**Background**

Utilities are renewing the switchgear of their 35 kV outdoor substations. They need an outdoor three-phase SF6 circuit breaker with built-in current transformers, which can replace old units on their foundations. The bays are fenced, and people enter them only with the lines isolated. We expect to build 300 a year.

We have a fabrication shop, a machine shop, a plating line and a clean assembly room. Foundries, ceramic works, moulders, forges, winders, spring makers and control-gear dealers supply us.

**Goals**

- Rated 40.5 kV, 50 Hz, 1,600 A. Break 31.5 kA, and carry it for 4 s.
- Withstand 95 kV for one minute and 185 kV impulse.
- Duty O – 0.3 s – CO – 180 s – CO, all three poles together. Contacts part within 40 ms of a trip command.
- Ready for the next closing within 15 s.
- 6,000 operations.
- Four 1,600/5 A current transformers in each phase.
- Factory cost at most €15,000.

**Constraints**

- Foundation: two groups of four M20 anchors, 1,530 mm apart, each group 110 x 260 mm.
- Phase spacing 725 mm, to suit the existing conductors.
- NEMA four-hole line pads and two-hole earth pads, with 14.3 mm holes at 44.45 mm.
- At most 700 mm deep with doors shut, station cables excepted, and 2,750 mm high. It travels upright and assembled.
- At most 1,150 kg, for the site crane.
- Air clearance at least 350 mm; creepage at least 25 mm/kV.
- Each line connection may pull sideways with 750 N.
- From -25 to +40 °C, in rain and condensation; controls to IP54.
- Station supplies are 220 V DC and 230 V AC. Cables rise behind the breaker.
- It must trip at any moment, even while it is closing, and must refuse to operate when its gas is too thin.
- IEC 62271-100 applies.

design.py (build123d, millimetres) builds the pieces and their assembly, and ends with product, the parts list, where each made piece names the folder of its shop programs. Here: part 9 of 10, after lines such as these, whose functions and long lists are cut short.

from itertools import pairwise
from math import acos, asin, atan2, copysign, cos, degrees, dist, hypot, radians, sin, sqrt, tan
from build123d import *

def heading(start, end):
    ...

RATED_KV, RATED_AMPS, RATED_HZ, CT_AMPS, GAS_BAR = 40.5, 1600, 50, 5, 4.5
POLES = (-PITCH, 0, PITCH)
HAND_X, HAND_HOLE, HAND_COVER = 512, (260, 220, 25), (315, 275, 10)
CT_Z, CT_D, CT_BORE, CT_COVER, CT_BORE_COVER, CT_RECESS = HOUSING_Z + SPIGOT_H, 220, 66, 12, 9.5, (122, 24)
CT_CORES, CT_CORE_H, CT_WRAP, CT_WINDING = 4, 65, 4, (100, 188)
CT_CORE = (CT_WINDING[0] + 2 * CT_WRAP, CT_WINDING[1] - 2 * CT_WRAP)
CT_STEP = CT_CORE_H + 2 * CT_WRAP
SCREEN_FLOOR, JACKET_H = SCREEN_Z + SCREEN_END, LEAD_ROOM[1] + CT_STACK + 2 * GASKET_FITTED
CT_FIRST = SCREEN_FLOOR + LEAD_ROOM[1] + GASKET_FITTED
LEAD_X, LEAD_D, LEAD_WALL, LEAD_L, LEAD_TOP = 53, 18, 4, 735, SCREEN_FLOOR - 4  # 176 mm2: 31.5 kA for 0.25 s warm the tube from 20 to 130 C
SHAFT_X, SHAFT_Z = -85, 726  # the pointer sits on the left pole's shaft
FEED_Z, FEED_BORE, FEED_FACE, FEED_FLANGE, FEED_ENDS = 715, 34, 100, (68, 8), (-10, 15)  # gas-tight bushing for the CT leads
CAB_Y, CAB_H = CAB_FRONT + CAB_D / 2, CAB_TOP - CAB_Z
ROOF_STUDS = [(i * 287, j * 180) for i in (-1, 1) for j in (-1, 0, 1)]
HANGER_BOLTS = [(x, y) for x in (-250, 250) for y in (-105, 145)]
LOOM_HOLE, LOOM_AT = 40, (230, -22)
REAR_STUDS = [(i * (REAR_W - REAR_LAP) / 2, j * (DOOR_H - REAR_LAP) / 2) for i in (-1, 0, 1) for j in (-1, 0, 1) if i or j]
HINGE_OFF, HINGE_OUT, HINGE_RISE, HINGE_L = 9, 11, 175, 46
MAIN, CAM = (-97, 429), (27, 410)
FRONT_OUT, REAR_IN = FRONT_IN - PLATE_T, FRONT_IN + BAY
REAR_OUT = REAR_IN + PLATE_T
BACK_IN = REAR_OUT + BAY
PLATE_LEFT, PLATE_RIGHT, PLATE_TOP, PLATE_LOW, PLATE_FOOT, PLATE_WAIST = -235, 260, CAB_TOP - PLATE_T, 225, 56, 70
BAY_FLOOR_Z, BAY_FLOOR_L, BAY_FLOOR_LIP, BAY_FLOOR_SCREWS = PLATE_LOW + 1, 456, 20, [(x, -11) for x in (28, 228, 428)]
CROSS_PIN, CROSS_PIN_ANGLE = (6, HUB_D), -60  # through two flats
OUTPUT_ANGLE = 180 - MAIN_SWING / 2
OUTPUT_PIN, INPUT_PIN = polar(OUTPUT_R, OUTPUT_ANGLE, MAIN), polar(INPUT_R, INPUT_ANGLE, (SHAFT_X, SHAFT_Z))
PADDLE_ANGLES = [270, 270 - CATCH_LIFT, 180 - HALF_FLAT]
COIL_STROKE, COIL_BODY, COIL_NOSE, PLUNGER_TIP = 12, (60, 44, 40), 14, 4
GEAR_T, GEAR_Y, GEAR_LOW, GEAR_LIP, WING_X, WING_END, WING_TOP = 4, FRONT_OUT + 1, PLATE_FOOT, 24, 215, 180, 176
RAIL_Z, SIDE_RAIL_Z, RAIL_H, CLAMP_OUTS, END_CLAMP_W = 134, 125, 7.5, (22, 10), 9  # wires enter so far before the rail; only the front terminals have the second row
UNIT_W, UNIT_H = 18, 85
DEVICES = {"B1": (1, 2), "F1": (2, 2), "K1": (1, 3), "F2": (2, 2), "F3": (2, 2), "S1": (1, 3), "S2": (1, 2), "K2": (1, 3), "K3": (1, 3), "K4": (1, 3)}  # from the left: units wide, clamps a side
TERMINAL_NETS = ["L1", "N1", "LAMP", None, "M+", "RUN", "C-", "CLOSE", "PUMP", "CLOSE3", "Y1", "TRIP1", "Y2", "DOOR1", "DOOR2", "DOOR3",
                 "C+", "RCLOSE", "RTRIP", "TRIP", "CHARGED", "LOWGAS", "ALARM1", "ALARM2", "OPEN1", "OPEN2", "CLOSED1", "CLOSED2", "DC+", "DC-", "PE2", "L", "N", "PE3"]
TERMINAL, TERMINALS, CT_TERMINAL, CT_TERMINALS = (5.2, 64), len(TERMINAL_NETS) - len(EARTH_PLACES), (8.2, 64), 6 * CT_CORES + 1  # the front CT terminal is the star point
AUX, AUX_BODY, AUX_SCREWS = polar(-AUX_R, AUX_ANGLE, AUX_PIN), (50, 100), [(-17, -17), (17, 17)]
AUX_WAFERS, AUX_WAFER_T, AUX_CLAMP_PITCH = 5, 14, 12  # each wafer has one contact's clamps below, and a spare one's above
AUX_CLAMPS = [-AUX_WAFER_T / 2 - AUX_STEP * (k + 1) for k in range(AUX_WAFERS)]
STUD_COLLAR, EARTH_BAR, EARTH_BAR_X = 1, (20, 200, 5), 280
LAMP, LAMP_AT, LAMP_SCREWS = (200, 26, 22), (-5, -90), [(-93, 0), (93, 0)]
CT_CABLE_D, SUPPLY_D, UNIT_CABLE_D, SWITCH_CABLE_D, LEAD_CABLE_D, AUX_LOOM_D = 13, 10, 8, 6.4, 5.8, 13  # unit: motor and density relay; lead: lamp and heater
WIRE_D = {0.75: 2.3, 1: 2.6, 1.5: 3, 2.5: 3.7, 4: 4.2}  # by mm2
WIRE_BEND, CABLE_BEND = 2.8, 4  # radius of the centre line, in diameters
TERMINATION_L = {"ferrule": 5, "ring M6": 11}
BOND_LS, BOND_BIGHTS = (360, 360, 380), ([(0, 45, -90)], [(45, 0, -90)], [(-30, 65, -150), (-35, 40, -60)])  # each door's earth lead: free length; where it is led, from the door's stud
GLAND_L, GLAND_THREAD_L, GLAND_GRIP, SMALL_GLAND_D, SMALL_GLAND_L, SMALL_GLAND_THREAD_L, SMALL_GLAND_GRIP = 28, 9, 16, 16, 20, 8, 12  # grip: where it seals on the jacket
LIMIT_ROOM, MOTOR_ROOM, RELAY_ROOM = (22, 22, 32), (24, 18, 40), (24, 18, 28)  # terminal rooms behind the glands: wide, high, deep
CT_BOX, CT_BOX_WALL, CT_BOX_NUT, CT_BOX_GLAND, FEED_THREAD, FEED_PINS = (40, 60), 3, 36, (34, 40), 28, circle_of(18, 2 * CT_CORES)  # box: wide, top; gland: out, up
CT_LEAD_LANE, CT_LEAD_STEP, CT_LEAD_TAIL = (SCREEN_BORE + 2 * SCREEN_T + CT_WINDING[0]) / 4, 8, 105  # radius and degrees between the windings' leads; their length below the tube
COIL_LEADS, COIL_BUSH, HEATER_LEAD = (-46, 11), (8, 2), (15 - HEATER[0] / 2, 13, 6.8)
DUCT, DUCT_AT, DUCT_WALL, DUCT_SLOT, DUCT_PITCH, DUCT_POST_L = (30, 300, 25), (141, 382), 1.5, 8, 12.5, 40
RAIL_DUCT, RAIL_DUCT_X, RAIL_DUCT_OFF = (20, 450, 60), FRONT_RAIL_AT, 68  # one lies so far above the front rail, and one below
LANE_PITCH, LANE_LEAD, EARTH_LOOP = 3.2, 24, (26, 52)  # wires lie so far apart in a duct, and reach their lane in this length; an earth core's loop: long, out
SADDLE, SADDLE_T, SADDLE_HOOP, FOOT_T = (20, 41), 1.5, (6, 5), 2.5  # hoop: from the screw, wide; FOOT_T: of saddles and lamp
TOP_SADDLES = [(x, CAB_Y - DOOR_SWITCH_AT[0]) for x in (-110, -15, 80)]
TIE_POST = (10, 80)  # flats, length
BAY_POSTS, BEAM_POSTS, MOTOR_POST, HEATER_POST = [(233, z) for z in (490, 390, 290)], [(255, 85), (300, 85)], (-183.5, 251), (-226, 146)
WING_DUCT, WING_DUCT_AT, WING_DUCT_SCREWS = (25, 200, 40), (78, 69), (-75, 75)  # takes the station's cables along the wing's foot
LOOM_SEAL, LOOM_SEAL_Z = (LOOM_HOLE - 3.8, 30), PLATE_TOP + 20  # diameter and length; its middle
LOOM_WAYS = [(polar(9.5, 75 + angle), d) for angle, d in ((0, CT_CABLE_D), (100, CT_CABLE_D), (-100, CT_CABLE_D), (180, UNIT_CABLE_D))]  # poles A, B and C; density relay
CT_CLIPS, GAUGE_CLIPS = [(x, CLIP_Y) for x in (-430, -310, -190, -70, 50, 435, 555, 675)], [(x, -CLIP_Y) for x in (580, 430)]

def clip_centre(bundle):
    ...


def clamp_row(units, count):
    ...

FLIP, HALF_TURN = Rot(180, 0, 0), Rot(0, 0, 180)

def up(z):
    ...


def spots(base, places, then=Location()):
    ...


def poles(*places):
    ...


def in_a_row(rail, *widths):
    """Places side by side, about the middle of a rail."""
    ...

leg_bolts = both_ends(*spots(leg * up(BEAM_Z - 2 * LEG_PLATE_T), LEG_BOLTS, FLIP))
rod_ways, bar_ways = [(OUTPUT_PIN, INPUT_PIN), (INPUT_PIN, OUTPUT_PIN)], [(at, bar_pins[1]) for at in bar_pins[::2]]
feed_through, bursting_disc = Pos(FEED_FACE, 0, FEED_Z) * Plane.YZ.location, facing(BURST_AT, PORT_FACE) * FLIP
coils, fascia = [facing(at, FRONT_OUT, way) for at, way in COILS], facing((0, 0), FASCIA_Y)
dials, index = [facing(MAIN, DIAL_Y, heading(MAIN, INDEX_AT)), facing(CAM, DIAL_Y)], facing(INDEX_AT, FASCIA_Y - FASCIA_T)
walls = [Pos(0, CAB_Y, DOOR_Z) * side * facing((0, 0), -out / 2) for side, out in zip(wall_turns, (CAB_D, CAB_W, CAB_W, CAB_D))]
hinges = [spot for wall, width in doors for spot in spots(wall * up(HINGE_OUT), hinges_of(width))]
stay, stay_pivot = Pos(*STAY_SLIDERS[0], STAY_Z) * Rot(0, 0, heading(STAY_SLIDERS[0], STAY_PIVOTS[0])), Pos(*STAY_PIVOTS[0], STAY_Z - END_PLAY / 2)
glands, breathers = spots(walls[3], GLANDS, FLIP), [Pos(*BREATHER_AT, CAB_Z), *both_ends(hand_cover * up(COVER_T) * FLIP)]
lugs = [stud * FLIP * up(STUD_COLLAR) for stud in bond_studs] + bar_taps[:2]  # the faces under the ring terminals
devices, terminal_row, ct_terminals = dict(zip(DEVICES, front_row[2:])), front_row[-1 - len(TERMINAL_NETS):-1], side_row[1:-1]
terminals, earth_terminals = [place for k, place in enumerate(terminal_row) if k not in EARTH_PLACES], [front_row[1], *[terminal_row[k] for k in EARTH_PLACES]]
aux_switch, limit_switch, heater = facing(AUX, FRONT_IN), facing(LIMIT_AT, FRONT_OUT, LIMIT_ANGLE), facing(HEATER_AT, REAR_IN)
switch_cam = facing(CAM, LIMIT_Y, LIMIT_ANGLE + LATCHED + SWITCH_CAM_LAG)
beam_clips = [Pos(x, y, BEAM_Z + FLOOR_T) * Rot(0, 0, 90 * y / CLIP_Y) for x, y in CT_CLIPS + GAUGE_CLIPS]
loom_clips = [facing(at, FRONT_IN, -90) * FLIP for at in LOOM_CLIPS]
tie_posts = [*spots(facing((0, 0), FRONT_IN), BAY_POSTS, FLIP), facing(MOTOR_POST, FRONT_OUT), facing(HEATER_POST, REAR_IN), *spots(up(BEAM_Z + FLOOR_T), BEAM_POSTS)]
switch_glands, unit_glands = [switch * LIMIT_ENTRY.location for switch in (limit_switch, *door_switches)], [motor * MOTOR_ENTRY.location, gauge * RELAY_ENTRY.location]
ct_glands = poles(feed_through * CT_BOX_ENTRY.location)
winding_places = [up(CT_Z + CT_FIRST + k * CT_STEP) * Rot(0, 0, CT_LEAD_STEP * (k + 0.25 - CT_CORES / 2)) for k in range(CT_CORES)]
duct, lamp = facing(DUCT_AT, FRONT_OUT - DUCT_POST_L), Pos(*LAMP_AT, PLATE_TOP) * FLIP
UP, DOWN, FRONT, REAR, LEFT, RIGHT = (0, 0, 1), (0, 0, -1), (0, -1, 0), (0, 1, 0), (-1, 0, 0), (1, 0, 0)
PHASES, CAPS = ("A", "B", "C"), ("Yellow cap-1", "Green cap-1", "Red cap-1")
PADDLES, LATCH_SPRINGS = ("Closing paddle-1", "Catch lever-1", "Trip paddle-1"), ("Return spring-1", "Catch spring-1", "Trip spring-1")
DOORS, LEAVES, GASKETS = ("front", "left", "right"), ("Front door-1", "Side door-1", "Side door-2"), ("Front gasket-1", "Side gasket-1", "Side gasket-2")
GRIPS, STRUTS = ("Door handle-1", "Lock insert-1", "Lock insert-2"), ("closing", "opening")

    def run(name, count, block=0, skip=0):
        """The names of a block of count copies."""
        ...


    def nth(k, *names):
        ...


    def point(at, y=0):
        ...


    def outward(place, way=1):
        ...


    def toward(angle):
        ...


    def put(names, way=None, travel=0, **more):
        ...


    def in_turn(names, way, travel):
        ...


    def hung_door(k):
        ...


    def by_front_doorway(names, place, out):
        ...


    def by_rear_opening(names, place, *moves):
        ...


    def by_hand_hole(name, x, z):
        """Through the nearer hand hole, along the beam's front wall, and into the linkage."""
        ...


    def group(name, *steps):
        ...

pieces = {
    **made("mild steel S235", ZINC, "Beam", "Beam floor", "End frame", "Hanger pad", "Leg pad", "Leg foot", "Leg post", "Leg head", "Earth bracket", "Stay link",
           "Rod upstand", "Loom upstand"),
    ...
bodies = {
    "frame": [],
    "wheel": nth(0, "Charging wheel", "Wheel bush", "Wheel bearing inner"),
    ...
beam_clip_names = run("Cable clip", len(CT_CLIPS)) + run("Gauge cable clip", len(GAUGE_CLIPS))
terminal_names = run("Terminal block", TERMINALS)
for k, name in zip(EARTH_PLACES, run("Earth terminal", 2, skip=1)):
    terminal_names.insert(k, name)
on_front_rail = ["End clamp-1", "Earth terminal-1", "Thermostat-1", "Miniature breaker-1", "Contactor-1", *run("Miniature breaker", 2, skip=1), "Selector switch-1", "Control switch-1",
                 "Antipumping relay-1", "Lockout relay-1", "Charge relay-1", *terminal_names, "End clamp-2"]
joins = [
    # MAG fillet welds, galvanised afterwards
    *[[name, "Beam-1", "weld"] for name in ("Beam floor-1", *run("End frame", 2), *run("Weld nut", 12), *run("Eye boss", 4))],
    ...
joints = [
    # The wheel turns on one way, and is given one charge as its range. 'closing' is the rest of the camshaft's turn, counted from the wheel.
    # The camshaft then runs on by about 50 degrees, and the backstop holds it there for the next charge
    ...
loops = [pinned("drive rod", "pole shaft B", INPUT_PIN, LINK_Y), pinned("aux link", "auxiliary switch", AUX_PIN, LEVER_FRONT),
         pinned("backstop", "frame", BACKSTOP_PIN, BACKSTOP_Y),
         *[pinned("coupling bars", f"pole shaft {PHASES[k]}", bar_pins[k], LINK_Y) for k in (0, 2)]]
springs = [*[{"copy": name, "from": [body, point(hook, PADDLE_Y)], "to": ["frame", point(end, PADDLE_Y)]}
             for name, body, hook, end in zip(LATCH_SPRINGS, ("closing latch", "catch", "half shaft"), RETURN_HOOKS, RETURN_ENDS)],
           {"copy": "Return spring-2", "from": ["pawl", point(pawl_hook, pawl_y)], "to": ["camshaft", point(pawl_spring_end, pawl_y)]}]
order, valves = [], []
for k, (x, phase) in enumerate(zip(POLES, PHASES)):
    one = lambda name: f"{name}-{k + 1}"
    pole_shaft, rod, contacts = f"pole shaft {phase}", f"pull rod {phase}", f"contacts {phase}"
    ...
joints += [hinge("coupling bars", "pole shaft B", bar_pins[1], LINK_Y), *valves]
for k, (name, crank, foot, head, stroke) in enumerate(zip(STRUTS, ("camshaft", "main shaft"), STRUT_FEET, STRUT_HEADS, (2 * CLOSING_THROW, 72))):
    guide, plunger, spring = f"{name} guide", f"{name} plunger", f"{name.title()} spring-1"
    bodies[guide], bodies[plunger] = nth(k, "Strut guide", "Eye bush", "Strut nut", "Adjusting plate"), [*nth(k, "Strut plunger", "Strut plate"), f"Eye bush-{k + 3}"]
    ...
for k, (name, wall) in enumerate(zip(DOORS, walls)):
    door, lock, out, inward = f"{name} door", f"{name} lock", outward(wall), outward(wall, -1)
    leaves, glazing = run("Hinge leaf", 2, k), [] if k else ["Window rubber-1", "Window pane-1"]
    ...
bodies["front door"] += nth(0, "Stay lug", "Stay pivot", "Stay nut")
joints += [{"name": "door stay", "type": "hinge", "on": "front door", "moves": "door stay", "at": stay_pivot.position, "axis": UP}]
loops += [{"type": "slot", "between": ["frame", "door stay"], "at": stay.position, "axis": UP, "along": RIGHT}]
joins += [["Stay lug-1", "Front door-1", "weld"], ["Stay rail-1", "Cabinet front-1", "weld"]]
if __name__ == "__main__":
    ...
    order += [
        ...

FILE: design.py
        *[group(f"switch {k + 1}", put(nth(k, "Limit switch", "Limit plunger")), put(f"Switch gland-{k + 1}", outward(gland), 20)) for k, gland in enumerate(switch_glands)],
        *[group(f"secondary box {phase}", put(f"Secondary box-{k + 1}"), put(f"CT gland-{k + 1}", REAR, 20)) for k, phase in enumerate(PHASES)],
        group("density relay", put(nth(0, "Density relay", "Gauge contacts", "Gauge glass")), put("Unit gland-2", REAR, 20)),
        group("top plate", put("Top plate-1"), put(["Lamp-1", *run("Wire saddle", 3)], DOWN, 30), put(run("Foot screw", 5), DOWN, 60),
              put("Back hanger-1", DOWN, 30), put(run("Top screw", 3, skip=8), UP, 50), put(run("Hanger pin", 2), REAR, 30)),
        group("fascia", put("Fascia-1"), put(nth(0, "Counter", "Counter spindle"), REAR, 30),
              *in_turn([run("Counter screw", 2), *nth(0, "Counter arm", "Counter washer", "Counter arm screw", "Index post")], FRONT, 30), put("Index screw-1", REAR, 45)),
        group("drive rod", put("Drive rod-1"), *[put(f"{name}-{k + 1}", toward(heading(b, a)), 60) for name in ("Rod lock nut", "Clevis") for k, (a, b) in enumerate(rod_ways)]),
        *[group(f"bar {k + 1}", put(f"Coupling bar-{k + 1}"), put(f"Yoke lock nut-{k + 1}", inner, 60), *in_turn(nth(k + 2, "Rod lock nut", "Clevis"), outer, 60))
          for k, (inner, outer) in enumerate(((RIGHT, LEFT), (LEFT, RIGHT)))],
        group("linkage", put("Coupling yoke-1"), put("@bar 1", LEFT, 40), put("@bar 2", RIGHT, 40),
              *in_turn([f"@crank {phase}" for phase in PHASES], DOWN, 60), put(run("Link pin", 3), FRONT, 50), put(run("Link pin clip", 3), LEFT, 25)),
        group("mechanism", put("Rear plate-1"), put(nth(1, "Main bearing inner", "Main bearing outer"), FRONT, 30),
              put(nth(0, "Cam bearing inner", "Cam bearing outer"), FRONT, 30), put([*run("Latch bush", 2), "Catch bush-1", "Dowel-1"], FRONT, 30),
              put("@catch damper", FRONT, 30), put(run("Bracket bolt", 2), FRONT, 60),
              put(run("Pillar", 2), FRONT, 30), put(run("Pillar bolt", 2), REAR, 40), put(run("Pillar", 3, skip=2), REAR, 30), put(run("Pillar bolt", 3, skip=4), FRONT, 170),
              *in_turn(["@backstop", "@main shaft", "@catch"], FRONT, 320), put("@camshaft", FRONT, 320, turn={"at": point(CAM), "axis": REAR, "angle": 90}),
              put("@closing latch", FRONT, 320), put("@buffer", UP, 150), put("@damper", LEFT, 110), put(run("Buffer block screw", 4), REAR, 170),
              put("@front plate", FRONT, 160), put(run("Pillar bolt", 2, 1), FRONT, 120), put(run("Buffer block screw", 4, 1), FRONT, 120),
              put("Bay floor-1", path=[[0, 0, -45], [0, -260, 0]]), put(run("Guard screw", 3, skip=8), FRONT, 240), put("@motor", FRONT, 130), put(run("Motor screw", 3), FRONT, 140),
              *in_turn(["Output lever-1", "Link bush-5"], FRONT, 120), put("Cross pin-3", toward(OUTPUT_ANGLE + CROSS_PIN_ANGLE), 220),
              *in_turn(nth(0, "Aux lever", "Aux lever screw", "Aux link", "Switch cam"), FRONT, 120), put(run("Shoulder screw", 2), FRONT, 120),
              put("Set screw-3", path=[switch_cam.y_axis.direction * -20, [0, -120, 0]]), put("@switch 1", FRONT, 120), put(run("Limit switch screw", 2), FRONT, 120),
              *in_turn(["Interlock slide-1", run("Slide screw", 2), *[f"@{lever}" for lever in PADDLES]], FRONT, 120),
              *[put(f"Paddle pin-{k + 1}", toward(angle - 90), 32) for k, angle in enumerate(PADDLE_ANGLES)],
              *[put(nth(k, "Solenoid", "Solenoid plunger"), FRONT, 120) for k in range(2)], put(run("Solenoid screw", 4), FRONT, 130),
              *in_turn([run("Padlock post", 2), run("Button guard", 2), run("Padlock nut", 2)], FRONT, 130),
              put(["Closing crank-1", "Opening crank-1"], REAR, 150), put("Cross pin-1", toward(90 + CROSS_PIN_ANGLE), 280), put("Cross pin-2", toward(OUTPUT_ANGLE + CROSS_PIN_ANGLE), 220),
              put(run("Crank pin", 2), REAR, 150), *in_turn([run("Pillar spacer", 2), run("Pillar spacer", 2, 1), *[f"@{name} strut" for name in STRUTS]], REAR, 150),
              put(run("End washer", 2, skip=3), REAR, 70), put(run("End bolt", 2, 1), REAR, 90), *in_turn([run("Pillar spacer", 2, 2), run("Pillar spacer", 2, 3)], REAR, 70),
              put("@top plate", UP, 100), put(run("Top screw", 8), UP, 50),
              put("Back plate-1", REAR, 30), put([*run("Back plate screw", 3), "Pillar bolt-8"], REAR, 40),
              put("Heater-1", FRONT, 270), put([*run("Heater screw", 2), *run("Tie post", 2, skip=3)], FRONT, 270), put("@control gear", DOWN, 200), put(run("Gear plate screw", 3), DOWN, 200),
              put(run("Duct post", 2), FRONT, 130), put("Duct-1", FRONT, 90), put(run("Duct screw", 2), FRONT, 90)),
        # ---- Weldments and the brazed gas pipe
        *[group(f"leg {k + 1}", put(f"Leg post-{k + 1}"), put(f"Leg foot-{k + 1}", DOWN, 30), put(f"Leg head-{k + 1}", UP, 30), put(f"Earth bracket-{k + 1}", way, 50))
          for k, way in enumerate((LEFT, RIGHT))],
        group("beam floor", put("Beam floor-1"), put(["Hanger pad-1", *run("Leg pad", 2)], DOWN, 30), put([*run("Weld nut", 4, 3), "Rod upstand-1", "Loom upstand-1"], UP, 30)),
        *[group(f"hand hole cover {k + 1}", put(f"Hand hole cover-{k + 1}"), put(f"Breather-{k + 2}", DOWN, 30), put(f"Gland nut-{k + 7}", UP, 30)) for k in range(2)],
        group("gas pipe", put("Gas pipe-1"), *in_turn(["Port block-3", "Link pipe-2", "Port block-2", "Link pipe-1", "Port block-1", "Pipe plug-1"], LEFT, 30),
              put(run("Port nose", 3), FRONT, 200), put("Valve block-1", FRONT, 30), *in_turn(["Gauge valve-1", "Gauge pipe-1"], UP, 100), put(run("Port seal", 3), FRONT, 200)),
        group("roof", put("Cabinet roof-1"), put(run("Roof stud", 6), DOWN, 30)),
        group("cabinet", put("Cabinet floor-1"), put(run("Earth stud", 3, 1), UP, 30), put("Breather-1", DOWN, 30), put("Gland nut-6", UP, 30),
              *in_turn([run("Bar stud", 2), run("Bar nut", 2), "Earth bar-1", run("Toothed washer", 2, 3) + run("Toothed washer", 3, skip=10), run("Earth nut", 2, 3), run("Earth bolt", 3, skip=2)], UP, 30),
              put("Cabinet side-1", LEFT, 40), put("Cabinet side-2", RIGHT, 40), put("Cabinet back-1", REAR, 20), put(run("Cover stud", len(REAR_STUDS)), REAR, 20), put("Cabinet front-1", FRONT, 20),
              put([*run("Supply gland", 2), *run("Gland", 3)], REAR, 30), put(run("Gland nut", 5), path=[[0, -30, 0], [0, 0, CAB_H]]),
              put("Stay rail-1", path=[[0, 30, 0], [0, 0, CAB_H]]),
              *[put(f"Switch bracket-{k + 1}", path=[wall.z_axis.direction * -40, [0, 0, 60]]) for k, wall in enumerate(walls[:3])]),
        # ---- The breaker, with its beam on trestles
        put("Beam-1"), put(run("Weld nut", 12), DOWN, 260), put(run("Eye boss", 4), UP, 20), put(run("End frame", 2), DOWN, 260),
        put("@beam floor", DOWN, 50),
        *[put(f"@pole {phase}", path=[[0, 0, 30], [30, 0, 0], [0, 0, 220]]) for phase in PHASES],
        put(run("Washer M16", 12), UP, 50), put(run("Frame bolt", 12), UP, 50), put(run("Eye bolt", 4), UP, 30), put(run("Sling plate", 2), UP, 30),
        put("@gas pipe", path=[[0, 18, 0], [0, 0, 20], [1700, 0, 0]]), put(run("Port bolt", 6), REAR, 40), put(run("Valve block bolt", 2), DOWN, 40),
        put("Filling valve-1", RIGHT, 50), put("@linkage", path=[[0, -25, 0], [-1700, 0, 0]]),
        *[by_hand_hole(name, x + SHAFT_X, SHAFT_Z) for name, x in (*zip(run("End washer", 3), POLES), *zip(run("End bolt", 2), POLES[1:]))],
        put("@drive rod", toward(heading(INPUT_PIN, OUTPUT_PIN)), 220), by_hand_hole("Link pin-4", *INPUT_PIN), put("Link pin clip-4", LEFT, 25),
        *[put(f"@secondary box {phase}", path=[[30, 0, 0], [0, -20, 0], [hole - x - FEED_FACE - 60, 0, 0], [0, 0, -140]]) for phase, x, hole in zip(PHASES, POLES, (-HAND_X, HAND_X))],
        put("@secondary box C", RIGHT, 100), *[put(f"Tie post-{k}", path=[[0, 0, 15], [HAND_X - x, 0, 0], [0, 0, -130]]) for k, (x, _) in enumerate(BEAM_POSTS, 6)],
        put("Gauge gasket-1", FRONT, 100), put("@density relay", FRONT, 150), put("Gauge bezel-1", FRONT, 100), put(run("Bezel screw", 4), FRONT, 100),
        *[put(name, path=[[0, 0, 25], [copysign(HAND_X, x) - x, 0, 0], [0, -y / 2, 0], [0, 0, -130]])
          for k, (x, y) in enumerate(CT_CLIPS + GAUGE_CLIPS) for name in (beam_clip_names[k], f"Clip bolt-{k + 1}")],
        *in_turn(["@roof", "@mechanism"], toward(heading(INPUT_PIN, OUTPUT_PIN)), 200),
        *[put(name, path=[[0, 0, -61], [x / 5, 0, 0]]) for k, (x, y) in enumerate(HANGER_BOLTS) for name in (f"Washer M16-{k + 21}", f"Hanger bolt-{k + 1}")],
        put("Link pin-5", FRONT, 200), put("Link pin clip-5", LEFT, 60), *[put(name, path=[[0, 0, -66], [150, 0, 0]]) for name in nth(0, "Loom bush", "Loom seal")],
        *[put(names, way, 40) for k, way in enumerate((LEFT, RIGHT)) for names in (f"Bay guard-{k + 1}", run("Guard screw", 4, k))],
        put("Spring guard-1", LEFT, 100), put("Spring guard-2", REAR, 150), put(run("Guard screw", 6, skip=11), REAR, 40),
        put(run("Fascia post", 4), FRONT, 220), put("@fascia", FRONT, 180), put(run("Fascia screw", 4), FRONT, 150), put(nth(0, "Position dial", "Charge dial"), FRONT, 150),
        *[put(f"Set screw-{k + 1}", list(-dial.y_axis.direction), 30) for k, dial in enumerate(dials)], *in_turn(["Dial index-1", "Index screw-2"], FRONT, 130),
        put(["Nameplate-1", "Position plate-1"], FRONT, 100), put(run("Nameplate screw", 4), FRONT, 100),
        *in_turn(nth(0, "Pointer spindle", "Spindle washer", "Spindle seal", "Pointer", "Pointer screw"), FRONT, 180),
        put("@cabinet", DOWN, 600),
        *[put(nut, path=[[0, 0, -100], [0, BACK_IN + 25 - CAB_Y - y, 0], [-x / 2, 0, 0], [0, 60, 0]]) for nut, (x, y) in zip(run("Roof nut", 6), ROOF_STUDS)],
        # The cabinet is wired through its open doorways, and the doors are hung last; they stand open while their screws and earth leads are fitted
        *[step for k, wall in enumerate(walls[:3], 1) for step in (put(f"@switch {k + 1}", outward(wall), 110),
                                                                   put(run("Limit switch screw", 2, k), path=[[0, 0, -45], wall.z_axis.direction * 50]))],
        put("Wing duct cover-1", path=[[14.5, 0, 0], [0, 0, 25], [8, 0, 0], [0, -20, 95], [60, 0, 0]]),
        *[put(names, path=[[0, 0, 60], [60, 0, 0]]) for names in (run("Toothed washer", 2, 4), run("Earth bolt", 2))],
        put("Duct cover-1", path=[[0, -10, 0], [0, 0, -10], [0, -130, 0]]), put("Rail duct cover-1", FRONT, 160), put("Rail duct cover-2", path=[[0, -12, 0], [0, 0, 12], [0, -40, 0], [0, 0, 60], [0, -90, 0]]),
        *[step for k in (1, 2) for step in (hung_door(k), by_front_doorway(run("Hinge screw", 4, k), hinges[2 * k] * up(-HINGE_OUT) * FLIP, 18),
                                            *[by_front_doorway(name, lugs[j], out) for j, out in ((k, 35), (k + 3, 100)) for name in nth(j, "Toothed washer", "Earth nut")])],
        hung_door(0), by_rear_opening(run("Hinge screw", 4), hinges[0], [0, 50, 0]),

        *[by_rear_opening(name, stay, [0, 0, -15], [0, 30, 0], [0, 0, 100]) for name in nth(0, "Stay shim", "Stay spring", "Stay slider")], by_rear_opening("Stay nut-2", stay, [0, 0, 80]),
        *[by_rear_opening(name, lugs[k], move) for k, move in ((0, [0, 50, 0]), (3, [0, 0, 100])) for name in nth(k, "Toothed washer", "Earth nut")],
        *in_turn(["Rear gasket-1", "Rear cover-1", run("Cover nut", len(REAR_STUDS))], REAR, 30),
        put("@leg 1", DOWN, 50), put("@leg 2", DOWN, 50),
        *[put(name, path=[[0, 0, -45], [0, spot.position.Y / 2, 0]]) for k, spot in enumerate(leg_bolts) for name in nth(12 + k, "Washer M16", "Frame bolt")],
        *in_turn(["End gasket-1", "Left cover-1", run("Cover bolt", 8)], LEFT, 20),
        *in_turn(["End gasket-2", "Right cover-1", run("Cover bolt", 8, 1), "Valve seal-1", "Valve cap-1"], RIGHT, 80),
        *in_turn([run("Hand hole gasket", 2), "@hand hole cover 1", "@hand hole cover 2", run("Cover bolt", 12, skip=16)], DOWN, 30),
        *in_turn([run(name, 3) for name in ("Vent duct", "Vent grommet", "Vent plug")], REAR, 260),
    ]

    # ======== Wiring
    def end(name, on, by, at, out, **more):
        return {"name": name, "kind": "ends", "on": on, "by": by, "at": Vector(at), "out": Vector(out), **more}

    def strip(at, way, name="strip"):
        return {"name": name, "kind": "ends", "by": "strip", "at": Vector(at), "along": way}

    def hold(name, at, way, **held_by):
        return {"name": name, "kind": "holds", "at": Vector(at), "along": way, **held_by}

    def free_from(stop):
        return stop["at"] + stop.get("out", Vector()) * TERMINATION_L.get(stop.get("by"), 0)

    def led(radius, *way, **how):
        """The runs along a way of ends, holds and corners, each cut to the length that rounds its corners."""
        runs = []
        for a, b in pairwise(k for k, stop in enumerate(way) if isinstance(stop, dict)):
            corners = [Vector(at) for at in way[a + 1:b]]
            legs = [to - start for start, to in pairwise([free_from(way[a]), *corners, free_from(way[b])])]
            turns = [radians(before.get_angle(after)) for before, after in pairwise(legs)]
            length = sum(leg.length for leg in legs) - radius * sum(2 * tan(angle / 2) - angle for angle in turns)
            runs += [{"via": [way[a], round(length), *corners, way[b]], **how}]
        return runs

    def dressed(radius, *way, **how):
        return led(radius, *way, dressed=True, **how)

    def harness(name, after, runs, wires, cables=()):
        lists = {"ends": {}, "holds": {}}
        for stop in (one["via"][k] for one in runs for k in (0, -1)):
            lists[stop["kind"]][stop["name"]] = {word: value for word, value in stop.items() if word not in ("name", "kind") and value is not None}
        runs = [{**one, "via": [stop["name"] if isinstance(stop, dict) else stop for stop in one["via"]]} for one in runs]
        return {"name": name, "after": after, **lists, "runs": runs, "wires": wires, "cables": list(cables)}

    # ---- Clamps and ducts of the front rail
    ABOVE, BELOW = 1, -1
    device_names = dict(zip(DEVICES, on_front_rail[2:]))
    blocks = {"PE1": ("Earth terminal-1", earth_terminals[0]), **dict(zip(TERMINAL_NETS, zip(terminal_names, terminal_row)))}
    free_clamps = {(net, side): list(zip(letters, CLAMP_OUTS)) for net in blocks for side, letters in ((ABOVE, "ab"), (BELOW, "cd"))}
    lanes = {side: {(GEAR_Y - 7 - row * LANE_PITCH, RAIL_Z + side * (RAIL_DUCT_OFF + k * LANE_PITCH)): [] for row in range(8) for k in (0, 1, -1, 2, -2)} for side in (ABOVE, BELOW)}

    def terminal(net, side, **more):
        """The next free clamp of a net's terminal; none takes two wires."""
        (name, place), (letter, out) = blocks[net], free_clamps[net, side].pop(0)
        tag = net if name.startswith("Earth") else name.replace("Terminal block-", "X")
        return end(tag + letter, name, "ferrule", (place * Pos(0, side * TERMINAL[1] / 2, out)).position, (0, 0, side), **more)

    def clamp(name, side):
        """A device's clamp, by its tag and its place from the left."""
        tag, place = name.split(":")
        at = devices[tag] * Pos(clamp_row(*DEVICES[tag])[int(place) - 1], side * UNIT_H / 2, CLAMP_OUTS[0])
        return end(f"{name} {'top' if side == ABOVE else 'bottom'}", device_names[tag], "ferrule", at.position, (0, 0, side))

    def slot_near(x):
        return RAIL_DUCT_X + DUCT_PITCH * round((x - RAIL_DUCT_X) / DUCT_PITCH)

    def into_duct(stop, mm2):
        """Corners from a clamp through the nearest slot, or from a breakout, into a rail duct."""
        if "out" not in stop:
            return [stop["at"] + Vector(stop["along"]) * max(4, abs(stop["at"].Z - RAIL_Z) - RAIL_DUCT_OFF)]
        (x, y, z), side, play = free_from(stop), stop["out"].Z, (DUCT_SLOT - WIRE_D[mm2]) / 2 - 0.3
        slot, middle, bend = slot_near(x), RAIL_Z + side * RAIL_DUCT_OFF, z + 2 * side
        aside = min(max(x, slot - play), slot + play) - x
        if not aside:
            return [Vector(x, y, middle)]
        wall, top = middle - side * (RAIL_DUCT[0] - DUCT_WALL) / 2, middle + side * LANE_PITCH * 1.5
        return [Vector(x, y, bend), Vector(x + aside * (top - bend) / (wall - bend), y, top)]

    def ducted(start, to, mm2):
        """A wire in a rail duct. A long one lies in the deepest lane that is free; a cable's earth core has a spare loop under the cover, so that it lets go last."""
        side, first, last, lane = round(to["out"].Z), into_duct(start, mm2), into_duct(to, mm2)[::-1], []
        left, right = sorted((first[-1].X, last[0].X))
        if to["name"].startswith("PE"):
            (x, y, z), first = last[0], [first[0] + Vector(start["along"][0] * WIRE_D[mm2] * 1.5, 0)]
            far, outer = x + copysign(EARTH_LOOP[0], RAIL_DUCT_X - x), GEAR_Y - EARTH_LOOP[1]
            lane = [(first[0].X, outer, first[0].Z), (far, outer, z), (far, y, z)]
        elif right - left > 3 * LANE_LEAD:
            left, right = left + LANE_LEAD, right - LANE_LEAD
            free = next(place for place, taken in lanes[side].items() if all(right < a or b < left for a, b in taken))
            lanes[side][free] += [(left, right)]
            lane = [(x, *free) for x in sorted((left, right), reverse=first[-1].X > last[0].X)]
        return dressed(WIRE_BEND * WIRE_D[mm2], start, *first, *lane, *last, to, **{"in": f"Rail duct-{1 if side == ABOVE else 2}"})

    def panel_wires(net, mm2, colour, amps, *chains):
        """A net's wires in the upper and in the lower duct, from clamp to clamp; X is its terminal. Two wires in a device's clamp share a twin ferrule."""
        for side, chain in zip((ABOVE, BELOW), chains):
            pairs = list(pairwise(terminal(net, side) if name == "X" else clamp(name, side) for name in chain.split()))
            if pairs:
                yield harness(f"Panel {net} {'above' if side == ABOVE else 'below'}", "Rail duct screw-6", [one for pair in pairs for one in ducted(*pair, mm2)],
                              [[net, f"{a['name']}.1", f"{b['name']}.1", f"{mm2} mm2 {colour}", amps] for a, b in pairs])

    def field_cable(name, after, kind, d, mm2, cores, jacket, tail=(), side=ABOVE):
        """A cable along the runs of jacket. Its cores go on together along tail, and part in the duct. A core is net, pin, colour, amps and, if not the net's terminal, its clamp."""
        source, stripped = jacket[0]["via"][0], jacket[-1]["via"][-1]
        targets = [own[0] if own else terminal(net, side) for net, _, _, _, *own in cores]
        runs = jacket + dressed((WIRE_BEND + 0.6) * WIRE_D[mm2], stripped, *tail) + [one for to in targets for one in ducted([stripped, *tail][-1], to, mm2)]
        return harness(name, after, runs, [[net, f"strip.{k + 1}", f"{to['name']}.1", f"{mm2} mm2 {colour}", amps] for k, ((net, _, colour, amps, *_), to) in enumerate(zip(cores, targets))],
                       [{"kind": f"{len(cores)}x{mm2} {kind}", "d": d, "from": source["name"], "to": "strip",
                         "cores": [[net, pin, f"{k + 1}", colour, amps] for k, (net, pin, colour, amps, *_) in enumerate(cores)]}])

    # ---- What holds the cables
    def through_gland(unit, gland, place, room, pins):
        """The clamps at the back of a unit's terminal room, and the gland that grips its cable."""
        floor, out = place * up(-room[2]), outward(place)
        row = {pin: at.position for pin, at in zip(pins, in_a_row(floor, *len(pins) * [4.5]))}
        return [end("unit", unit, "ferrule", floor.position, out, row=place.x_axis.direction, pins=row), hold("gland", (place * up(SMALL_GLAND_GRIP)).position, out, by=gland)]

    def clipped(name, place, d):
        x, z = clip_centre(d)
        return hold(name.lower(), (place * Pos(x, 0, z)).position, RIGHT, by=name)

    def on_post(k, side, out, d, way, **more):
        """Tied to the left or right flat of a post, so far out along it."""
        return hold(f"post {k}", (tie_posts[k - 1] * Pos(side * (TIE_POST[0] + d) / 2, 0, out)).position, way, tie=f"Tie post-{k}", **more)

    def on_saddles(first, side, z):
        inside = side * ((SADDLE[0] - SWITCH_CABLE_D) / 2 - SADDLE_T)
        return [hold(f"saddle {k + 1}", (x + SADDLE_HOOP[0] + SADDLE_HOOP[1] / 2, y + inside, z), RIGHT, tie=f"Wire saddle-{k + 1}") for k, (x, y) in enumerate(TOP_SADDLES)][first:]

    # ---- The supplies, and what they feed. F1 to F3 are C6 breakers; the station fuses each supply at 16 A at most, and all before F1 to F3 is 2.5 mm2.
    # Station service, 230 V AC, on X31 and X32: breaker F1, 0.25 A, feeds the heater through thermostat B1, and the lamp (X2, X3) through the front door's switch (X1, X3).
    # Station battery, 220 V DC, on X29 and X30:
    #   breaker F2, 1.4 A: contactor K1 feeds the motor; the limit switch (X5, X6) drops it when the spring is charged;
    #   breaker F3, 2 A (X17, X7): selector S1 takes commands from control switch S2 or from X18 and X19. They pass lockout relay K3, which the density relay
    #   (X17, X22) picks up, and the auxiliary switch (X10 to X13) to the closing coil (X11) or the trip coil (X13).
    #   Protection trips by X20, which joins behind S1 and so acts on local and on remote.
    #   The closed breaker (X8, X9) picks up K2, which holds itself and bars a second closing while the command lasts.
    #   The limit switch (X17, X21) picks up K4 when the spring is charged. Until then K4 keeps the closing coil open, and leads a command to K2, so that it can't act late.
    #   Remote closing also passes the three door switches in series (X18, X14 to X16), so an open door bars it; tripping stays free.
    #   'Spring charged' leaves on X21, gas lockout and alarm on X22 to X24, the position on X25 to X28.
    # Twelve CT secondaries, 5 A: lead tube, gas-tight bushing, one cable a pole, shorting terminals; a bridge joins every S2 to the star point.
    # Each core is earthed once, to the bushing's earth pin, and the screen through lead tube, socket and bridge to the crank box.
    # Earth: brackets on both legs, beam, hanger bolts, mechanism and roof studs; a lead bonds each door; the front rail's earth terminals and the star point go to the earth bar.
    # The station's command and CT cables come in on site by the three upper glands, and follow the supplies along the wing.
    MOTOR_A, COIL_A, RELAY_A, SIGNAL_A, HEATER_A, LAMP_A = 1.4, 2, 0.01, 0.1, 0.22, 0.03
    AC_A, DC_A = HEATER_A + LAMP_A, MOTOR_A + COIL_A

    # ---- The gear plate is wired on the bench. On K1 to K4, places 1 and 2 are contacts and 3 is the coil; on S1, place 2 is common to 1 and 3 of its row.
    harnesses = [one for net in (
        ("L", 2.5, "brown", AC_A, "X F1:1"), ("N", 2.5, "blue", AC_A, "X F1:2"), ("DC+", 2.5, "red", DC_A, "X F3:1 F2:1"), ("DC-", 2.5, "black", DC_A, "X F3:2 F2:2"),
        # Heater and lamp
        ("L1", 1.5, "brown", AC_A, "", "X F1:1 B1:1"), ("N1", 1.5, "blue", AC_A, "", "X F1:2 B1:2"),
        # Motor
        ("M+", 1.5, "red", MOTOR_A, "", "X F2:1 K1:1"), ("M-", 1.5, "black", MOTOR_A, "", "K1:2 F2:2 K1:3"), ("RUN", 1.5, "grey", RELAY_A, "X K1:3"),
        # Control plus and minus; remote and local commands
        ("C+", 1.5, "red", COIL_A, "", "X F3:1 S2:1"), ("C-", 1.5, "black", COIL_A, "", "X F3:2 K2:3 K3:3 K4:3"),
        ("DOOR3", 1.5, "grey", COIL_A, "X S1:3"), ("RTRIP", 1.5, "grey", COIL_A, "", "X S1:3"),
        ("LCLOSE", 1.5, "grey", COIL_A, "S2:2 S1:1"), ("LTRIP", 1.5, "grey", COIL_A, "", "S2:2 S1:1"),
        # Closing and anti-pumping
        ("CLOSE", 1.5, "grey", COIL_A, "K2:2 S1:2 K2:1 K4:1 X"), ("PUMP", 1.5, "grey", RELAY_A, "X K2:3", "X K4:1 K2:2"),
        ("CLOSE1", 1.5, "grey", COIL_A, "", "K2:1 K3:2"), ("CLOSE2", 1.5, "grey", COIL_A, "K3:2 K4:2"), ("CLOSE3", 1.5, "grey", COIL_A, "", "K4:2 X"),
        # Tripping, gas lockout, spring charged
        ("TRIP", 1.5, "grey", COIL_A, "", "S1:2 K3:1 X"), ("TRIP1", 1.5, "grey", COIL_A, "K3:1 X"),
        ("LOWGAS", 1.5, "grey", RELAY_A, "X K3:3"), ("CHARGED", 1.5, "grey", RELAY_A, "X K4:3")) for one in panel_wires(*net)]

    # ---- Switches, lamp and trip coil come down the upright duct in two rows, and cross into the upper rail duct through its top slots
    upper_z, lower_z, duct_right, duct_foot = RAIL_Z + RAIL_DUCT_OFF, RAIL_Z - RAIL_DUCT_OFF, RAIL_DUCT_X + RAIL_DUCT[1] / 2, DUCT_AT[1] - DUCT[1] / 2
    in_duct, on_bench, hung, doorways_wired = {"in": "Duct-1"}, "Duct screw-2", "Loom seal-1", "Limit switch screw-8"
    drops = {name: (DUCT_AT[0] + 7 * column, row) for name, column, row in (("front", -1, 0), ("limit", 0, 0), ("lamp", 1, 0), ("left", 0, 1), ("right", 1, 1))}
    drop_ys, entry_ys = [duct.position.Y - deep for deep in (9.5, 17)], [GEAR_Y - deep for deep in (13, 27)]

    def crossing(x, y, row, slot):
        """From under the upright duct to a breakout in the rail duct."""
        z, into = duct_foot - 7 * (row + 1), entry_ys[row]
        return [(x, y, z), (slot, into, z), (slot, into, upper_z), hold("breakout", (slot - 10, into, upper_z), LEFT)]

    def down_duct(name, z):
        """A cable's way from the height z to the end of its jacket, and that of its cores."""
        x, row = drops[name]
        y = drop_ys[row]
        return [(x, y, z), strip((x, y, duct_foot + 6), DOWN)], crossing(x, y, row, slot_near(DUCT_AT[0] + 10 + 2 * (x - DUCT_AT[0])))

    def switch_cable(name, k, after, cores, z, *way):
        start, (drop, tail) = through_gland(*nth(k, "Limit switch", "Switch gland"), switch_glands[k], LIMIT_ROOM, [core[1] for core in cores]), down_duct(name.split()[0].lower(), z)
        *held, last = led(CABLE_BEND * SWITCH_CABLE_D, *start, *way, *drop)
        return field_cable(name, after, "cable", SWITCH_CABLE_D, 0.75, cores, [*held, {**last, "dressed": True, **in_duct}], tail)

    def coil_leads(name, k, net, way, **how):
        leads = end("coil", f"Solenoid-{k + 1}", "lead", coil_bushes[k], FRONT)
        targets = {one: terminal(one, ABOVE) for one in (net, "C-")}
        return harness(name, on_bench, dressed((WIRE_BEND + 0.4) * WIRE_D[0.75], leads, *way, **how) + [one for to in targets.values() for one in ducted(way[-1], to, 0.75)],
                       [[one, f"coil.{j + 1}", f"{to['name']}.1", f"0.75 mm2 {colour}", COIL_A] for j, ((one, to), colour) in enumerate(zip(targets.items(), ("red", "black")))])

    coil_bushes = [(coil * Pos(*COIL_LEADS, COIL_BODY[2] + COIL_BUSH[1])).position for coil in coils]
    (close_x, _, close_z), (trip_x, _, trip_z) = coil_bushes
    trip_lane = (DUCT_AT[0] + DUCT[0] / 2 - DUCT_WALL - WIRE_D[0.75], sum(drop_ys) / 2)
    switch_z, saddle_z, lamp_end = switch_glands[1].position.Z, PLATE_TOP - 14, (lamp * Pos(LAMP[0] / 2 - 15, 0, LAMP[2] / 2)).position
    left_ties, limit_ties, (lamp_drop, lamp_tail) = on_saddles(0, -1, saddle_z - 12), on_saddles(1, 1, saddle_z), down_duct("lamp", lamp_end.Z)
    harnesses += [
        switch_cable("Limit switch", 0, on_bench, [("C+", "13", "brown", RELAY_A), ("CHARGED", "14", "blue", RELAY_A), ("M+", "21", "black", RELAY_A), ("RUN", "22", "grey", RELAY_A)],
                     saddle_z, (switch_glands[0] * up(48)).position, (-80, -118, saddle_z - 2), limit_ties[0]["at"] - (25, 0, 0), *limit_ties),
        switch_cable("Front door switch", 1, doorways_wired, [("RCLOSE", "13", "brown", COIL_A), ("DOOR1", "14", "blue", COIL_A), ("L1", "21", "black", LAMP_A), ("LAMP", "22", "grey", LAMP_A)], switch_z),
        switch_cable("Left door switch", 2, doorways_wired, [("DOOR1", "13", "brown", COIL_A), ("DOOR2", "14", "blue", COIL_A)],
                     left_ties[0]["at"].Z, (switch_glands[2] * up(28)).position, left_ties[0]["at"] - (65, 0, 0), *left_ties),
        switch_cable("Right door switch", 3, doorways_wired, [("DOOR2", "13", "brown", COIL_A), ("DOOR3", "14", "blue", COIL_A)], switch_z + 8, (switch_glands[3] * up(28)).position),
        field_cable("Lamp", on_bench, "cable", LEAD_CABLE_D, 0.75, [("LAMP", "L", "brown", LAMP_A), ("N1", "N", "blue", LAMP_A)],
                    dressed(CABLE_BEND * LEAD_CABLE_D, end("unit", "Lamp-1", "lead", lamp_end, RIGHT), lamp_end + (22, 0, 0), *lamp_drop, **in_duct), lamp_tail),
        coil_leads("Closing coil", 0, "Y1", [(close_x, drop_ys[1], close_z), *crossing(close_x, drop_ys[1], 0, slot_near(close_x))]),
        coil_leads("Trip coil", 1, "Y2", [(trip_x, trip_lane[1], trip_z), (*trip_lane, trip_z), *crossing(*trip_lane, 1, slot_near(trip_x))], **in_duct),
    ]

    # ---- Motor and heater, each tied to a post
    motor_tie, heater_tie = on_post(4, 1, 60, UNIT_CABLE_D, REAR), on_post(5, -1, 60, LEAD_CABLE_D, FRONT)
    (motor_x, _, motor_z), heater_end = motor_tie["at"], (heater * Pos(*HEATER_LEAD)).position
    heater_strip = strip((duct_right - RAIL_DUCT[1], entry_ys[0] - 6, upper_z), RIGHT)
    harnesses += [
        field_cable("Motor", on_bench, "cable", UNIT_CABLE_D, 1.5,
                    [("A1", "A1", "brown", MOTOR_A, clamp("K1:1", ABOVE)), ("A2", "A2", "blue", MOTOR_A, clamp("K1:2", ABOVE)), ("PE", "PE", "green-yellow", 0, terminal("PE1", ABOVE))],
                    led(CABLE_BEND * UNIT_CABLE_D, *through_gland("Motor case-1", "Unit gland-1", unit_glands[0], MOTOR_ROOM, ("A1", "A2", "PE")),
                        (motor_x, unit_glands[0].position.Y, motor_z), motor_tie, (motor_x, entry_ys[0], motor_z), strip((motor_x, entry_ys[0], upper_z + 13), DOWN))),
        field_cable("Heater", on_bench, "silicone cable", LEAD_CABLE_D, 0.75,
                    [("HEAT", "L", "brown", HEATER_A, clamp("B1:1", ABOVE)), ("N1", "N", "blue", HEATER_A, clamp("B1:2", ABOVE)), ("PE", "PE", "green-yellow", 0, terminal("PE1", ABOVE))],
                    led(CABLE_BEND * LEAD_CABLE_D, end("unit", "Heater-1", "lead", heater_end, LEFT), (heater_tie["at"].X, heater_end.Y, heater_end.Z),
                        heater_tie["at"] + (0, 12, 0), heater_tie, heater_tie["at"] - (0, 15, 0), heater_strip["at"] - (36, 0, 0), heater_strip)),
    ]

    # ---- The auxiliary switch is wired while the front plate lies on the bench; its loom runs under the gears, and leaves the bay by the cable way
    aux_contacts = [("CLOSE3", "Y1", COIL_A), ("TRIP1", "Y2", COIL_A), ("CLOSE", "PUMP", RELAY_A), ("OPEN1", "OPEN2", SIGNAL_A), ("CLOSED1", "CLOSED2", SIGNAL_A)]  # NC, NO, NO, NC, NO
    wafers = [end(f"wafer {k + 1}", "Auxiliary switch-1", "ferrule", (aux_switch * Pos(0, -AUX_BODY[0] / 2, z)).position, DOWN, row=RIGHT, pitch=AUX_CLAMP_PITCH) for k, z in enumerate(AUX_CLAMPS)]
    aux_clips = [clipped(name, place, AUX_LOOM_D) for name, place in zip(run("Loom clip", 3), loom_clips)]
    (_, loom_y, loom_z), way_x = aux_clips[0]["at"], PLATE_LEFT + BAY_FLOOR_L + 10
    gather, aux_breakout = hold("gather", (AUX[0] + 35, loom_y, loom_z), RIGHT), hold("breakout", (duct_right, entry_ys[0], upper_z), LEFT)
    aux_wires = [(net, f"{wafer['name']}.{k + 1}", terminal(net, ABOVE, after=on_bench), amps) for wafer, (*nets, amps) in zip(wafers, aux_contacts) for k, net in enumerate(nets)]
    harnesses += [harness("Auxiliary switch", "Auxiliary switch screw-2", [
        *[one for wafer in wafers for one in dressed((WIRE_BEND + 0.4) * WIRE_D[1.5], wafer, wafer["at"] - (0, 0, 34), gather["at"] - (12, 0, 0), gather)],
        *dressed(0, gather, *aux_clips, cover="spiral"),
        *dressed(AUX_LOOM_D, aux_clips[-1], (way_x, loom_y, loom_z), (way_x, loom_y, upper_z), (way_x, entry_ys[0], upper_z), aux_breakout, cover="ties"),
        *[one for _, _, to, _ in aux_wires for one in ducted(aux_breakout, to, 1.5)]], [[net, pin, f"{to['name']}.1", "1.5 mm2 grey", amps] for net, pin, to, amps in aux_wires])]

    # ---- The beam's four cables are clipped along its walls, pass the sealed bush, and go down the bay in a row, clear of the half shaft.
    # A CT cable is threaded through gland and hood, and clamped to the bushing before the hood is screwed on; the clips close round the laid cables.
    def down_bay(way, out):
        """From over the bush, through one of its seal's ways, and down the three posts so far out."""
        at, d = LOOM_WAYS[way]
        seal = hold("seal", Vector(*LOOM_AT, LOOM_SEAL_Z) + at, DOWN, by="Loom seal-1")
        (x, y, z), ties = seal["at"], [on_post(k, 1, out, d, DOWN, after=hung) for k in (1, 2, 3)]
        return [(x, y, FEED_Z - 8), seal, (x, y, z - 30), ties[0]["at"] + (0, 0, 20), *ties, strip(ties[-1]["at"] - (0, 0, 20), DOWN)]

    def secondaries(phase):
        return [f"{phase}{core + 1}S{pole}" for core in range(CT_CORES) for pole in (2, 1)]

    def bushing_end(k, z, by, out, **more):
        face = poles(feed_through)[k] * up(z)
        pins = {f"{j + 1}": pin.position for j, pin in enumerate(spots(face, FEED_PINS))}
        return end("bushing", f"Feed through-{k + 1}", by, face.position, out, pins=pins | ({"E": face.position} if z < 0 else {}), **more)

    ct_clips = [clipped(name, place, CT_CABLE_D) for name, place in zip(beam_clip_names, beam_clips[:len(CT_CLIPS)])]
    gauge_clips = [clipped(name, place, UNIT_CABLE_D) for name, place in zip(beam_clip_names[len(CT_CLIPS):], beam_clips[len(CT_CLIPS):])]
    (_, wall_y, low), beam_ties = ct_clips[0]["at"], [on_post(k, side, 72, CT_CABLE_D, FRONT) for k, side in ((6, 1), (6, -1), (7, 1))]
    box_xs, tie_xs, tie_z = [gland.position.X for gland in ct_glands], [tie["at"].X for tie in beam_ties], beam_ties[0]["at"].Z
    beam_ways = [[(box_xs[0], wall_y, FEED_Z), ct_clips[0]["at"] - (35, 0, 0), *ct_clips[:5], ct_clips[4]["at"] + (60, 0, 0), (tie_xs[0], wall_y, tie_z)],
                 [(box_xs[1], wall_y - 22, FEED_Z), (tie_xs[1], wall_y - 22, tie_z)],
                 [(box_xs[2], wall_y, FEED_Z), ct_clips[-1]["at"] + (50, 0, 0), *ct_clips[:4:-1], ct_clips[5]["at"] - (30, 0, 0), (tie_xs[2], wall_y, tie_z)]]
    for k, (phase, out) in enumerate(zip(PHASES, (51, 36, 21))):
        # The terminals count from the rear: A, B and C, each core with S2 and then S1
        numbers = [CT_TERMINALS - 2 * CT_CORES * k - j for j in range(2 * CT_CORES)]
        row = {f"{j + 1}": (ct_terminals[n - 1] * Pos(0, CT_TERMINAL[1] / 2, CLAMP_OUTS[0])).position for j, n in enumerate(numbers)}
        block = end("terminals", f"CT terminal block-{numbers[CT_CORES]}", "ferrule", sum(row.values(), Vector()) / len(row), UP, row=FRONT, pins=row, after=hung)
        bushing, inner, drop = bushing_end(k, FEED_ENDS[1], "ferrule", RIGHT), strip((ct_glands[k] * up(-14)).position, REAR, "box strip"), down_bay(k, out)
        (x, y, _), below = block["at"], drop[-1]["at"] - (0, 0, 12 + 9 * k)
        tail = [[(x + 6, REAR_IN - 25, below.Z - 15), (x + 16, REAR_IN - 15, upper_z), (x + 16, REAR_OUT + 5, upper_z), (x, y, upper_z + 4)], [(x, y, upper_z + 10)], [(x, y, upper_z + 14)]][k]
        cores = [(net, f"{j + 1}") for j, net in enumerate(secondaries(phase))]
        harnesses += [harness(f"CT cable {phase}", "Link pin clip-4", [
            *dressed(4 * WIRE_D[2.5], bushing, (box_xs[k], 0, FEED_Z), inner),
            *led(CABLE_BEND * CT_CABLE_D, inner, hold("gland", (ct_glands[k] * up(GLAND_GRIP)).position, REAR, by=f"CT gland-{k + 1}"), *beam_ways[k], beam_ties[k], beam_ties[k]["at"] - (0, 20, 0), *drop),
            *dressed(4 * WIRE_D[2.5], drop[-1], below, *tail, block, cover="ties")],
            [[net, f"{a}.{pin}", f"{b}.{pin}", "2.5 mm2 black", CT_AMPS] for a, b in (("bushing", "box strip"), ("strip", "terminals")) for net, pin in cores],
            [{"kind": "8x2.5 cable", "d": CT_CABLE_D, "from": "box strip", "to": "strip", "cores": [[net, pin, pin, "black", CT_AMPS] for net, pin in cores]}])]

    gauge_cores = [(*core, terminal("PE2" if core[0] == "PE" else core[0], ABOVE, after=hung)) for core in (
        ("ALARM1", "11", "brown", SIGNAL_A), ("ALARM2", "12", "blue", SIGNAL_A), ("C+", "21", "black", RELAY_A), ("LOWGAS", "22", "grey", RELAY_A), ("PE", "PE", "green-yellow", 0))]
    gauge_drop, behind_gauge = down_bay(3, 8), (unit_glands[1] * up(SMALL_GLAND_L + 33)).position
    drop_x, drop_y, _ = gauge_drop[-1]["at"]
    harnesses += [field_cable("Density relay", "Bezel screw-4", "cable", UNIT_CABLE_D, 1, gauge_cores, led(
        CABLE_BEND * UNIT_CABLE_D, *through_gland("Density relay-1", "Unit gland-2", unit_glands[1], RELAY_ROOM, [core[1] for core in gauge_cores]), behind_gauge,
        behind_gauge - (0, 0, 70), gauge_clips[0]["at"] + (90, 0, 0), *gauge_clips, gauge_clips[1]["at"] - (40, 0, 0), *gauge_drop),
        [(drop_x, drop_y, upper_z), (drop_x, entry_ys[1], upper_z), hold("breakout", (duct_right, entry_ys[1], upper_z), LEFT)])]

    # ---- In each pole the leads go down between liner and windings, and in a PTFE sleeve through the lead tube, at whose foot epoxy fixes them.
    # Their tail is long enough to be drawn out of the port and crimped to the bushing, and too short to reach the crank.
    for k, (phase, x) in enumerate(zip(PHASES, POLES)):
        mouth, runs, wires = hold("tube", (x + LEAD_X, 0, CT_Z + SCREEN_FLOOR + 1), DOWN), [], []
        for j, place in enumerate(winding_places):
            middle, n = Pos(x, 0, CT_STEP / 2) * place, CT_CORES * k + j + 1
            pair, earth = ((middle * Rot(0, 0, angle) * Pos(CT_LEAD_LANE, 0)).position for angle in (CT_LEAD_STEP / 2, 0))
            starts = [[end(f"winding {j + 1}", f"CT winding-{n}", "lead", pair, DOWN, row=REAR)],
                      [end(f"core {j + 1}", f"CT core-{n}", "weld", (middle * Pos(CT_CORE[0] / 2, 0)).position, -middle.x_axis.direction, after=f"CT core-{n}"), earth]]
            runs += [one for start, lane in zip(starts, (pair, earth)) for one in dressed(5, *start, (lane.X, lane.Y, CT_Z + CT_FIRST - 3), mouth["at"] + (0, 0, 4), mouth)]
            wires += [*[[secondaries(phase)[2 * j + i], f"winding {j + 1}.{i + 1}", f"bushing.{2 * j + i + 1}", f"1.5 mm2 PTFE {colour}", CT_AMPS] for i, colour in enumerate(("black", "white"))],
                      ["PE", f"core {j + 1}.1", "bushing.E", "0.5 mm2 PTFE green-yellow", 0]]
        foot = hold("foot", (x + LEAD_X, 0, CT_Z + LEAD_TOP - LEAD_L + 5), DOWN, by="glue", on=f"Lead tube-{k + 1}")
        runs += [*led(0, mouth, foot, cover="white sleeve"),
                 {"via": [foot, CT_LEAD_TAIL, Vector(x + LEAD_X, -10, FEED_Z - 10), bushing_end(k, FEED_ENDS[0], "ferrule", LEFT)], "cover": "white sleeve"}]
        harnesses += [harness(f"CT leads {phase}", f"@CT core-{CT_CORES * (k + 1)}", runs, wires)]

    # ---- The station's two supply cables rise from its trench behind the cabinet
    for k, (name, cores) in enumerate((("DC supply", [("DC+", "1", "red", DC_A), ("DC-", "2", "black", DC_A)]), ("AC supply", [("L", "1", "brown", AC_A), ("N", "2", "blue", AC_A)]))):
        gland, x, z = glands[k], WING_X + (SUPPLY_D + 1) * (k + 1), lower_z
        outside, grip = (gland * up(-GLAND_L - 45 - 15 * k)).position, hold("gland", (gland * up(-GLAND_GRIP)).position, FRONT, by=f"Supply gland-{k + 1}")
        front, rear = (WING_DUCT_AT[0] + side * WING_DUCT[1] / 2 for side in (-1, 1))
        jacket = [*led(CABLE_BEND * SUPPLY_D, end("station", None, "open", (outside.X, outside.Y, SUPPLY_D), UP), outside, grip),
                  *dressed(CABLE_BEND * SUPPLY_D, grip, (gland * up(28)).position, (x, rear + 4, z), strip((x, front + 5, z), FRONT), **{"in": "Wing duct-1"})]
        harnesses += [field_cable(name, doorways_wired, "cable", SUPPLY_D, 2.5, [*cores, ("PE", "3", "green-yellow", 0, terminal(f"PE{k + 2}", BELOW))], jacket,
                                  [(x, entry_ys[k], z), hold("breakout", (duct_right, entry_ys[k], z), LEFT)], BELOW)]

    # ---- Earth leads. A door's lead rises beside its hinge, so that the swing is spread over its whole length
    rail_earth, star_point = terminal("PE3", BELOW), (ct_terminals[0] * Pos(0, -CT_TERMINAL[1] / 2, CLAMP_OUTS[0])).position
    rail_lug, star_lug = (end("bar", "Earth bar-1", "ring M6", lug.position, LEFT, row=UP) for lug in lugs[-2:])
    harnesses += [
        harness("Rail earth", doorways_wired, dressed(WIRE_BEND * WIRE_D[2.5], rail_earth, *into_duct(rail_earth, 2.5), (EARTH_BAR_X - 28, rail_earth["at"].Y - 14, lower_z),
                                                      rail_lug["at"] + (-28, 0, 2), rail_lug), [["PE", f"{rail_earth['name']}.1", "bar.1", "2.5 mm2 green-yellow"]]),
        harness("Star point earth", doorways_wired, dressed(WIRE_BEND * WIRE_D[4], end("star", "CT terminal block-1", "ferrule", star_point, DOWN), star_point - (0, 0, 8),
                                                            (star_point.X, star_lug["at"].Y, star_lug["at"].Z + 2), star_lug), [["PE", "star.1", "bar.1", "4 mm2 green-yellow"]]),
        *[harness(f"{name.capitalize()} door earth", f"Hinge screw-{4 * (k + 1)}", [{"via": [
            end("floor", f"Earth stud-{k + 4}", "ring M6", lugs[k + 3].position, way, row=UP), BOND_LS[k], *[lugs[k].position + bight for bight in BOND_BIGHTS[k]],
            end("door", f"Earth stud-{k + 1}", "ring M6", lugs[k].position, DOWN, row=outward(lugs[k]))]}], [["PE", "floor.1", "door.1", "6 mm2 flex green-yellow"]])
          for k, (name, way) in enumerate(zip(DOORS, (RIGHT, FRONT, REAR)))],
    ]

    product = {
        "name": "Outdoor 40.5 kV SF6 circuit breaker",
        "yearly": 300,
        "pieces": pieces, "bodies": bodies, "joins": joins, "joints": joints, "loops": loops, "springs": springs, "order": order,
        "fills": [{"in": name, "of": "SF6 gas", "litres": litres} for vessels, litres in ((run("Crank box", 3), 2.5), (run("Porcelain", 6), 7), (run("Housing sleeve", 3), 6)) for name in vessels],
        "stands": False, "mounted": run("Leg foot", 2),  # on eight M20 anchors; loose, it tips at 8 degrees
